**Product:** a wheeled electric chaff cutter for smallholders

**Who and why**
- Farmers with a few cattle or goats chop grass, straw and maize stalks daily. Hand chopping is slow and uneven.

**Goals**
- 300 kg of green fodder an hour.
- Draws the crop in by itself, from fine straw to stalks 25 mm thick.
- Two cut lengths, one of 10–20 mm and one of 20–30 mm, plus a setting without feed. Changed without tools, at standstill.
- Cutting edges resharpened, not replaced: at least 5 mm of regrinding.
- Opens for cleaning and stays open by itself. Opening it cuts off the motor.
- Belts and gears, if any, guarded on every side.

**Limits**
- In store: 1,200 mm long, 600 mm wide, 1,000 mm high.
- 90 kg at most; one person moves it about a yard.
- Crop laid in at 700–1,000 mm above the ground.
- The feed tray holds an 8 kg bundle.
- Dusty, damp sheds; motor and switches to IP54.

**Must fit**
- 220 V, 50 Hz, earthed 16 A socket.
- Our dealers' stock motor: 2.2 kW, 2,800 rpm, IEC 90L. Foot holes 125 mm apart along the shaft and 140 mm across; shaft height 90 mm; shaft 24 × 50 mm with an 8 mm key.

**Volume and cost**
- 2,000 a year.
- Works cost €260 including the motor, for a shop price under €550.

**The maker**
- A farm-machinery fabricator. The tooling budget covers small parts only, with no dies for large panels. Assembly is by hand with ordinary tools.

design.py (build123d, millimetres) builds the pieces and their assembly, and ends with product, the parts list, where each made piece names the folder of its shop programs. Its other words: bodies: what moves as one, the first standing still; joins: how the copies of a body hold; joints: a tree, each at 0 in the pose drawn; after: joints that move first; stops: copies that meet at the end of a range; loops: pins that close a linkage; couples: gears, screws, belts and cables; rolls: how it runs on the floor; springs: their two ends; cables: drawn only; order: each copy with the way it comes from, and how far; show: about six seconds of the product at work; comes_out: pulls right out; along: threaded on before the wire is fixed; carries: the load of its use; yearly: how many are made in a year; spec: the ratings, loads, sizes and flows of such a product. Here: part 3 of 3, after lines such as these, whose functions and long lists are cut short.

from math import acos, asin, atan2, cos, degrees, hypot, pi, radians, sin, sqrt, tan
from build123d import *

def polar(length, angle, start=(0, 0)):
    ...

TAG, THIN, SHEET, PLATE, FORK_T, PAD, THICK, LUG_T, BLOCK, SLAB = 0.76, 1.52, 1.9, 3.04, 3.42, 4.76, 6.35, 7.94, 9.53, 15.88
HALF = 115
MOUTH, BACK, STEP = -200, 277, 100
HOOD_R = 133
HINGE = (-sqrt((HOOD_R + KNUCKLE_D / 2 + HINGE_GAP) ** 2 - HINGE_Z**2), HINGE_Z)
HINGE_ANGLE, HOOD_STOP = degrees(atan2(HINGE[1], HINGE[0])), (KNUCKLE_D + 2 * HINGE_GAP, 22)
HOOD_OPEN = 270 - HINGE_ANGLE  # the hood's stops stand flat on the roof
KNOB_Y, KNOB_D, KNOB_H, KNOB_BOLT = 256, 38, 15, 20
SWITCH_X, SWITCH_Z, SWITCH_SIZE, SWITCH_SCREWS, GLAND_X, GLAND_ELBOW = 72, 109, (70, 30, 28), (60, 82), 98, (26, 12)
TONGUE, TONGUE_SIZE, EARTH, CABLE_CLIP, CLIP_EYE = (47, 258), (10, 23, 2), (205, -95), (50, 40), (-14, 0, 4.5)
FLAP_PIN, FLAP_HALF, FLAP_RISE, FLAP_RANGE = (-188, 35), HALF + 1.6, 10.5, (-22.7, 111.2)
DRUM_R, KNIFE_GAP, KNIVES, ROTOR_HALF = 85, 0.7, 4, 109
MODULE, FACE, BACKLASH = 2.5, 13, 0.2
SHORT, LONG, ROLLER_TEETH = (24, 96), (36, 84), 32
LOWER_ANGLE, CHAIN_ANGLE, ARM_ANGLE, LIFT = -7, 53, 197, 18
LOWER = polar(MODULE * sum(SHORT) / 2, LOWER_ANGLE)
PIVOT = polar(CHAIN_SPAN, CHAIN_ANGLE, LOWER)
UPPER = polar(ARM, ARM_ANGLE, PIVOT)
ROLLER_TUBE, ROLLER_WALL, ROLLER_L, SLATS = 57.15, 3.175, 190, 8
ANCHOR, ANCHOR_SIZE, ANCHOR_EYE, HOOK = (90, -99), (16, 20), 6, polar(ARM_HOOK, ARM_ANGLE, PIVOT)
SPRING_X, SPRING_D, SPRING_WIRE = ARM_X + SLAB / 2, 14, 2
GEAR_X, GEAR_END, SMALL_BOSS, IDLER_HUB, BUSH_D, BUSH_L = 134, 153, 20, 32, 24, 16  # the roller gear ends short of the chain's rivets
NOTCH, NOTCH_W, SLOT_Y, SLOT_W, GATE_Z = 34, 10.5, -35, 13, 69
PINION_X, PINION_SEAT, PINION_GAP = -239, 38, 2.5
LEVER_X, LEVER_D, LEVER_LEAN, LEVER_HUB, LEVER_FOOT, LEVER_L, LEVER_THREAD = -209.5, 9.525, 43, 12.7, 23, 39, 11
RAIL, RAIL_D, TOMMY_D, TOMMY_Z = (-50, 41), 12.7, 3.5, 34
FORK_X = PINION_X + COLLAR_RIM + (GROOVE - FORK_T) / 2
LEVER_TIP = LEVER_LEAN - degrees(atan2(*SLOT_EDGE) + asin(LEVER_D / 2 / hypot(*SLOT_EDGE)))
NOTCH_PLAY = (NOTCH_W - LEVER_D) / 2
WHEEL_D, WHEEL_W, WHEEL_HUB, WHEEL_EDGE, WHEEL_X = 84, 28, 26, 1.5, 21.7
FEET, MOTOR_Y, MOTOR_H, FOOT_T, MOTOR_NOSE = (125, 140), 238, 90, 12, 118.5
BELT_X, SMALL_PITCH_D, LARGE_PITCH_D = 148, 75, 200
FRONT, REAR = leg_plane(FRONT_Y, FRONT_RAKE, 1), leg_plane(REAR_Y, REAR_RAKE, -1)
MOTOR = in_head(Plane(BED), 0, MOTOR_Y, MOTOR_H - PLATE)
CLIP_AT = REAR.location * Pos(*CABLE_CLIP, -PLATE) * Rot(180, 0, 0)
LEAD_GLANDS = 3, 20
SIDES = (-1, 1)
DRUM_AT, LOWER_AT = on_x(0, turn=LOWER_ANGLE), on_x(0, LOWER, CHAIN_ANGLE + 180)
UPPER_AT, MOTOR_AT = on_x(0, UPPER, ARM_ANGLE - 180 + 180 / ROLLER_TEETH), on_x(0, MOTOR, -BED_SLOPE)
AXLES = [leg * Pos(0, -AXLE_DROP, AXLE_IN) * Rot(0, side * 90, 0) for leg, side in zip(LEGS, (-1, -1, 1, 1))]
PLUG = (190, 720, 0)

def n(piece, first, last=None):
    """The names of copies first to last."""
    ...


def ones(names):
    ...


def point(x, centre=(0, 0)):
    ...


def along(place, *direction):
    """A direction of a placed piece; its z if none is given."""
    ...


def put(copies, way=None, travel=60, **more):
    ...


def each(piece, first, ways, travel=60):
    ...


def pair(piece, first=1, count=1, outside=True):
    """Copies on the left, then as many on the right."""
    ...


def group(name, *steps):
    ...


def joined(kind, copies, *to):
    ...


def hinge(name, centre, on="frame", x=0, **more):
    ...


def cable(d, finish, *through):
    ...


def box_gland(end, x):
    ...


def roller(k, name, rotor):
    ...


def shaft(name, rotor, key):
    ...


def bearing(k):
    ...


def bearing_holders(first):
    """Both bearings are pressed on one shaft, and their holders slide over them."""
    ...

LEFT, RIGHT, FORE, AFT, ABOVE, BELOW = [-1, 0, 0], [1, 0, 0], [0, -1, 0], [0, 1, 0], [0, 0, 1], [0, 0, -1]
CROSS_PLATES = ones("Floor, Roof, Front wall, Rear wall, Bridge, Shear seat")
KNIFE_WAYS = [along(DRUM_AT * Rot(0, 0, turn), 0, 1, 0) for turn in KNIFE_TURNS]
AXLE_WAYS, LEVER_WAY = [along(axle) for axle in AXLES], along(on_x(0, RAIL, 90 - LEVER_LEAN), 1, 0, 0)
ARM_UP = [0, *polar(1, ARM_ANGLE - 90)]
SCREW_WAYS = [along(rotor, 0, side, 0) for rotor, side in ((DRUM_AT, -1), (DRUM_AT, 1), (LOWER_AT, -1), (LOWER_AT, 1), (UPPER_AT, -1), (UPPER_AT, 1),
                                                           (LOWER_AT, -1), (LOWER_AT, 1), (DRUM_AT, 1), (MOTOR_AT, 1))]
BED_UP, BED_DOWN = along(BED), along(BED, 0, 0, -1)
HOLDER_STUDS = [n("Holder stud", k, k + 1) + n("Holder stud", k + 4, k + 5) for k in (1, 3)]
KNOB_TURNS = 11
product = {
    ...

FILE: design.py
    "joins": [  # all welds are MIG
        *joined("weld", CROSS_PLATES, "Left plate-1", "Right plate-1"),
        *joined("weld", [*n("Lug", 1, 2), *n("Arm stop", 1, 2), *ones("Anchor, Pivot boss, Rail foot")], "Left plate-1"), ["Shift rail-1", "Rail foot-1", "weld"],
        *joined("weld", [*n("Lug", 3, 4), *n("Arm stop", 3, 4), "Anchor-2", "Pivot boss-2"], "Right plate-1"), ["Fork-1", "Slider-1", "weld"],
        *joined("weld", n("Knuckle", 1, 2), "Roof-1"), ["Weld nut-1", "Bridge-1", "weld"],
        *joined("weld", [*n("Cheek", 1, 2), *n("Hood rib", 1, 2), *n("Knuckle", 3, 4), *n("Hood stop", 1, 2), "Switch tongue-1"], "Hood-1"),
        *[[f"Hood stop-{k}", f"Knuckle-{k + 2}", "weld"] for k in (1, 2)],
        ["Cover-1", "Trough-1", "weld"], ["Gear guard face-1", "Gear guard-1", "weld"], ["Belt guard face-1", "Belt guard-1", "weld"],
        *joined("weld", ["Leg-1", "Mirrored leg-1"], "Front member-1"), *joined("weld", ["Leg-2", "Mirrored leg-2"], "Rear member-1"),
        *[[f"Hub-{k}", f"Drum disc-{k}", "weld"] for k in (1, 2)], *joined("weld", n("Knife seat", 1, KNIVES), *n("Drum disc", 1, 2)),
        *joined("weld", [*n("Hub", 3, 4), *n("Slat", 1, SLATS)], "Roller tube-1"), *joined("weld", [*n("Hub", 5, 6), *n("Slat", SLATS + 1, 2 * SLATS)], "Roller tube-2"),
        *[join for k, name in enumerate(ones("Knife shaft, Lower shaft, Upper shaft")) for join in joined("press", n("Bearing inner", 2 * k + 1, 2 * k + 2), name)],
        *[[f"{pin}-{k}", f"{seat}-{k}", "press"] for pin, seat in (("Spring pin", "Arm"), ("Arm pin", "Arm"), ("Pivot bush", "Pivot boss")) for k in (1, 2)],
        *joined("press", n("Arm pin", 1, 2), "Pivot shaft-1"), *joined("press", ["Shear pin-1"], "Sprocket-1", "Lower shaft-1"),
        *joined("press", n("Slider bush", 1, 2), "Slider-1"), ["Large pinion-1", "Sliding pinion-1", "press"],
        *joined("press", [*n("Bush", 1, 2), "Idler sprocket-1"], "Idler gear-1"), ["Long key-1", "Knife shaft-1", "press"], ["Long key-2", "Lower shaft-1", "press"],
        *joined("press", HOLDER_STUDS[0], "Left plate-1"), *joined("press", HOLDER_STUDS[1], "Right plate-1"),  # self-clinching, with flush heads
        ["Knob-1", "Knob bolt-1", "overmould"],
    ],

    "joints": [
        hinge("motor", MOTOR, x=MOTOR_NOSE), hinge("drum", (0, 0)), hinge("lower roller", LOWER),
        hinge("arms", PIVOT, range=[-LIFT, 0], holds_by="load"), hinge("upper roller", UPPER, "arms"),  # the crop lifts the roller against its springs
        hinge("idler", PIVOT, "arms", GEAR_X + FACE),
        {"name": "shift", "type": "slide", "on": "frame", "moves": "shift", "at": point(LEVER_X, RAIL), "axis": RIGHT,
         "range": [-NOTCH_PLAY, 2 * NOTCH + NOTCH_PLAY], "after": {"lever": LEVER_TIP - 0.5}},
        hinge("lever", RAIL, "shift", LEVER_X, range=[0, LEVER_TIP], holds_by=["Lever spring-1", "Lever hub-1"]),
        {"name": "pinions", "type": "slide", "on": "drum", "moves": "pinions", "at": point(PINION_X + FACE), "axis": RIGHT, "range": [-NOTCH_PLAY, 2 * NOTCH + NOTCH_PLAY]},
        {"name": "knob", "type": "screw", "on": "frame", "moves": "knob", "at": point(0, (KNOB_Y, HOOD_R)), "axis": ABOVE, "pitch": 1.25,
         "range": [0, 360 * KNOB_TURNS], "comes_out": True},
        hinge("hood", HINGE, range=[0, HOOD_OPEN], after={"knob": 360 * KNOB_TURNS}),
        hinge("deflector", FLAP_PIN, range=list(FLAP_RANGE), holds_by=["Wave washer-1", "Deflector-1"]),
        *[{"name": f"wheel {k}", "type": "hinge", "on": "frame", "moves": f"wheel {k}", "at": list((axle * Pos(0, 0, WHEEL_X)).position), "axis": along(axle)}
          for k, axle in enumerate(AXLES, 1)],
    ],
    "stops": [{"joint": joint, "at": at, "between": between} for joint, at, between in (
        ("arms", 0, ["Arm-1", "Arm stop-1"]), ("arms", -LIFT, ["Arm-1", "Arm stop-2"]),
        ("lever", 0, ones("Lever, Gear guard")), ("lever", LEVER_TIP, ones("Lever, Gear guard")),
        ("shift", -NOTCH_PLAY, ones("Lever, Gear guard")), ("shift", 2 * NOTCH + NOTCH_PLAY, ones("Lever, Gear guard")),
        ("hood", 0, ones("Hood, Bridge")), ("hood", HOOD_OPEN, ones("Hood stop, Roof")),
        ("deflector", FLAP_RANGE[0], ones("Deflector, Roof")), ("deflector", FLAP_RANGE[1], ones("Deflector, Left plate")))],
    "couples": [
        {"follows": "drum", "drive": "motor", "between": ones("Drum pulley, Motor pulley"), "belt": "Belt-1"},
        # The long cut, as set; one notch on is neutral, two notches on the sliding pinion drives the short wheel at 24 to 96
        {"follows": "lower roller", "drive": "drum", "ratio": -LONG[0] / LONG[1], "between": ones("Long wheel, Large pinion")},
        {"follows": "idler", "drive": "lower roller", "between": ones("Idler sprocket, Sprocket"), "belt": "Chain-1"},
        {"follows": "upper roller", "drive": "idler", "ratio": -1, "between": ones("Roller gear, Idler gear")},
    ],
    "loops": [{"between": ["shift", "pinions"], "at": point(FORK_X + FORK_T / 2), "axis": RIGHT, "type": "slot", "along": [0, *RAIL]}],  # the fork in the pinions' groove
    "springs": [{"copy": f"Roller spring-{k}", "from": ["frame", point(side * SPRING_X, ANCHOR)], "to": ["arms", point(side * SPRING_X, HOOK)]} for k, side in enumerate(SIDES, 1)],
    "rolls": {"along": FORE, "wheels": [[f"wheel {k}", f"Wheel-{k}"] for k in range(1, 5)]},

    "cables": [  # mains cord; the hood switch's pair, in the release coil's loop and outside the guards; the housing's earth lead, on a spot left bare of paint
        cable(9, "black rubber", (box_gland(64, -20), AFT), ([40, 350, 260], [0.3, 0.5, -1]), ([PLUG[0], PLUG[1] - 22.5, 12], AFT)),
        cable(6, "black rubber", (point(GLAND_X + GLAND_ELBOW[0], (BACK + GLAND_ELBOW[1], SWITCH_Z)), RIGHT), (point(152, (290, 75)), BELOW), (point(105, (296, -32)), LEFT),
              (list((CLIP_AT * Pos(CLIP_EYE)).position), list(-REAR.y_dir)), (box_gland(62, LEAD_GLANDS[0]), FORE)),
        cable(3, "green plastic", (point(HALF + 2.5, (EARTH[0], EARTH[1] - 18)), BELOW), (box_gland(62, LEAD_GLANDS[1]), FORE)),
    ],
    "order": [
        group("housing", put("Left plate-1"), put([*HOLDER_STUDS[0], "Pivot boss-1"], RIGHT), put("Rail foot-1", LEFT), put("Shift rail-1", LEFT),
              put([*n("Arm stop", 1, 2), "Anchor-1", *n("Lug", 1, 2)], LEFT),
              group("bridge", put("Bridge-1"), put("Weld nut-1", BELOW)), put("@bridge", RIGHT), *[put(name, RIGHT) for name in CROSS_PLATES if name != "Bridge-1"],
              group("right side", put("Right plate-1"), put([*HOLDER_STUDS[1], "Pivot boss-2"], LEFT), put([*n("Arm stop", 3, 4), "Anchor-2", *n("Lug", 3, 4)], RIGHT)),
              put("@right side", RIGHT), put(n("Knuckle", 1, 2), ABOVE)),
        put("@housing"), *pair("Pivot bush"), put("Guard stud-1", AFT, 30),
        put("Hood switch-1", path=[[0, 0, -45], [0, 80, 0]]), put([*n("Switch screw", 1, 2), "Gland-1"], AFT),
        put("Cable clip-1", -REAR.z_dir), put("Clip screw-1", -REAR.z_dir), put("Clip nut-1", REAR.z_dir, 15),
        put("Earth screw-1", LEFT), put("Earth tag-1", RIGHT), put("Earth nut-1", RIGHT),
        put("Fixed knife-1", ABOVE, 150), put(n("Shear screw", 1, 3), ABOVE, 150),
        put(n("Shear washer", 1, 3), BELOW), put(n("Shear nut", 1, 3), BELOW),
        group("chute", put("Trough-1"), put("Cover-1", ABOVE)), put("@chute", AFT, 100), *pair("Chute screw", 1, 2, False), *pair("Chute nut", 1, 2),
        roller(1, "lower roller", LOWER_AT), put("@lower roller", BELOW, 160), shaft("Lower shaft", LOWER_AT, 2), put("@Lower shaft", LEFT, 440), *bearing_holders(3),
        roller(2, "upper roller", UPPER_AT), put("@upper roller", ABOVE, 130), shaft("Upper shaft", UPPER_AT, 3), put("@Upper shaft", LEFT, 440),
        put(bearing(5), LEFT), put(bearing(6), RIGHT), put("Gear key-1", along(UPPER_AT, 1, 0, 0), 15), put("Pivot shaft-1", LEFT, 320),
        *[step for k, way in ((1, LEFT), (2, RIGHT)) for step in (
            group(f"arm {k}", put(f"Arm-{k}"), put(f"Spring pin-{k}", [0, *polar(1, ARM_ANGLE)])), put(f"@arm {k}", way))],
        put(n("Arm pin", 1, 2), ARM_UP), put(n("Roller spring", 1, 2), FORE, 15),  # the springs are hooked into their anchors and stretched over their pins
        group("drum", put("Knife seat-1"), *pair("Drum disc"), *pair("Hub"), *each("Knife seat", 2, KNIFE_WAYS[1:]), *each("Knife", 1, KNIFE_WAYS), *each("Set screw", 1, SCREW_WAYS[:2]),
              *[put(n(name, 3 * k + 1, 3 * k + 3), way) for name in ("Knife washer", "Knife bolt") for k, way in enumerate(KNIFE_WAYS)],
              *[put(n("Knife nut", 3 * k + 1, 3 * k + 3), -Vector(way), 14) for k, way in enumerate(KNIFE_WAYS)]),
        put("@drum", ABOVE, 230), shaft("Knife shaft", DRUM_AT, 1), put("@Knife shaft", LEFT, 440), *bearing_holders(1),
        put("Roller gear-1", RIGHT), put("End washer-2", RIGHT), put("End bolt-2", RIGHT),
        group("idler", put("Idler gear-1"), put("Idler sprocket-1", RIGHT), *pair("Bush")), put("@idler", RIGHT), put("End washer-3", RIGHT), put("End bolt-3", RIGHT),
        put("Long key-2", along(LOWER_AT, 1, 0, 0), 15), put("Sprocket-1", RIGHT), put("Shear pin-1", along(LOWER_AT, 0, 1, 0)),
        put("Chain-1", in_place="wound"),  # laid on open and closed with its connecting link, clip outward
        put(["Long key-1", "Key-4", "Handwheel key-1"], along(DRUM_AT, 1, 0, 0), 15), put("Short wheel-1", LEFT, 140), put("Set screw-7", SCREW_WAYS[6], 14),
        group("pinions", put("Sliding pinion-1"), put("Large pinion-1", LEFT)),
        group("shift", put("Slider-1"), put("Fork-1", LEFT), *pair("Slider bush"), *[put(name, RIGHT) for name in ones("Lever spring, Lever hub, Fork nut")],
              put("@pinions", [0, -RAIL[0], -RAIL[1]])),
        put("@shift", LEFT, 90), put("Long wheel-1", LEFT), put("Set screw-8", SCREW_WAYS[7], 14), put("Drum pulley-1", RIGHT), put("Set screw-9", SCREW_WAYS[8], 14),
        *[step for k, name, plane in ((1, "Front", FRONT), (2, "Rear", REAR)) for step in (
            group(name, put(f"{name} member-1"), put([f"Leg-{k}", f"Mirrored leg-{k}"], -plane.z_dir)), put(f"@{name}", -plane.y_dir),
            put(n("Stand washer", 7 + 2 * k, 8 + 2 * k), -plane.z_dir), put(n("Stand bolt", 7 + 2 * k, 8 + 2 * k), -plane.z_dir), put(n("Stand nut", 7 + 2 * k, 8 + 2 * k), plane.z_dir, 15))],
        *pair("Stand bolt", 5, 2, False), *pair("Stand washer", 5, 2), *pair("Stand nut", 5, 2),
        put(n("Motor rail", 1, 2), BED_DOWN), put(n("Stand bolt", 1, 4), BED_DOWN), put(n("Stand washer", 1, 4), BED_UP), put(n("Stand nut", 1, 4), BED_UP),
        *each("Axle bolt", 1, [-Vector(way) for way in AXLE_WAYS]), *each("Axle nut", 1, AXLE_WAYS), *each("Wheel", 1, AXLE_WAYS), *each("Wheel nut", 1, AXLE_WAYS),
        group("motor", put(ones("Motor, Motor shaft, Motor box, Motor capacitor")), put("Motor key-1", along(MOTOR_AT, 1, 0, 0)), put("Motor pulley-1", RIGHT), put("Set screw-10", SCREW_WAYS[9], 14)),
        put("@motor", LEFT, 400), put(n("Motor bolt", 1, 4), BED_DOWN), put(n("Motor washer", 1, 4), BED_UP, 15), put(n("Motor nut", 1, 4), BED_UP, 15),
        put("Belt-1", in_place="wound"), put("Plug-1", ABOVE),  # the belt is laid on slack with the motor slid forward
        group("gear guard", put("Gear guard-1"), put("Gear guard face-1", LEFT)), put("@gear guard", path=[[0, -17, 0], [-160, 0, 0]]),
        group("belt guard", put("Belt guard-1"), put("Belt guard face-1", RIGHT)), put("@belt guard", RIGHT, 160),
        *each("Guard washer", 1, [ABOVE, FORE, ABOVE, FORE]), *each("Guard bolt", 1, [ABOVE, ABOVE, FORE]), put("Guard nut-1", FORE),
        put("Lever-1", LEVER_WAY), put("Ball-1", LEVER_WAY), *[put(name, LEFT) for name in ones("Handwheel, End washer, End bolt")],
        group("hood", put("Hood-1"), put([*n("Hood rib", 1, 2), "Switch tongue-1"], BELOW), *pair("Cheek"), put(n("Knuckle", 3, 4), FORE), put(n("Hood stop", 1, 2), [0, *polar(1, HINGE_ANGLE)]),
              put("Rating plate-1", ABOVE), put(n("Rivet", 1, 4), ABOVE)),
        put("@hood", ABOVE, 100, turn={"at": point(0, HINGE), "axis": RIGHT, "angle": 80}), *pair("Hinge pin"), put(n("Hinge clip", 1, 2), ABOVE),
        group("knob", put("Knob bolt-1"), put("Knob-1", ABOVE)), put("@knob", ABOVE),  # the knob is moulded round its bolt
        *pair("Friction washer"), put("Deflector-1", FORE), *pair("Deflector screw", outside=False), *pair("Wave washer"), *pair("Deflector nut"),
    ],
    "show": [
        {"move": {"motor": -1440, "deflector": 40}, "seconds": 1.5, "steady": True},
        {"move": {"knob": 360 * KNOB_TURNS, "deflector": 0}, "seconds": 0.6}, {"move": {"hood": HOOD_OPEN}, "seconds": 1},
        {"move": {"motor": -2640, "arms": 2 - LIFT}, "seconds": 1.5, "steady": True}, {"move": {"motor": -3840, "arms": 0}, "seconds": 1.5, "steady": True},
    ],
    "carries": [{"on": ["Trough-1"], "newtons": 100}],
    "spec": {"size": [1085, 486, 891], "grams": 79000, "volts": 220, "watts": 2200, "ip": 54,  # the IP number is that of the electrical parts
             "loads": [{"joint": "drum", "newton_metres": 20}, {"joint": "lower roller", "newton_metres": 30}],  # peaks of a cut, which the drum's spin bridges
             "work": [{"drive": "motor", "by": "motor", "out": "drum", "travel": 360 * SMALL_PITCH_D / LARGE_PITCH_D, "newtons": 15000, "rated": 7500}]},  # the mean, with the feed
}
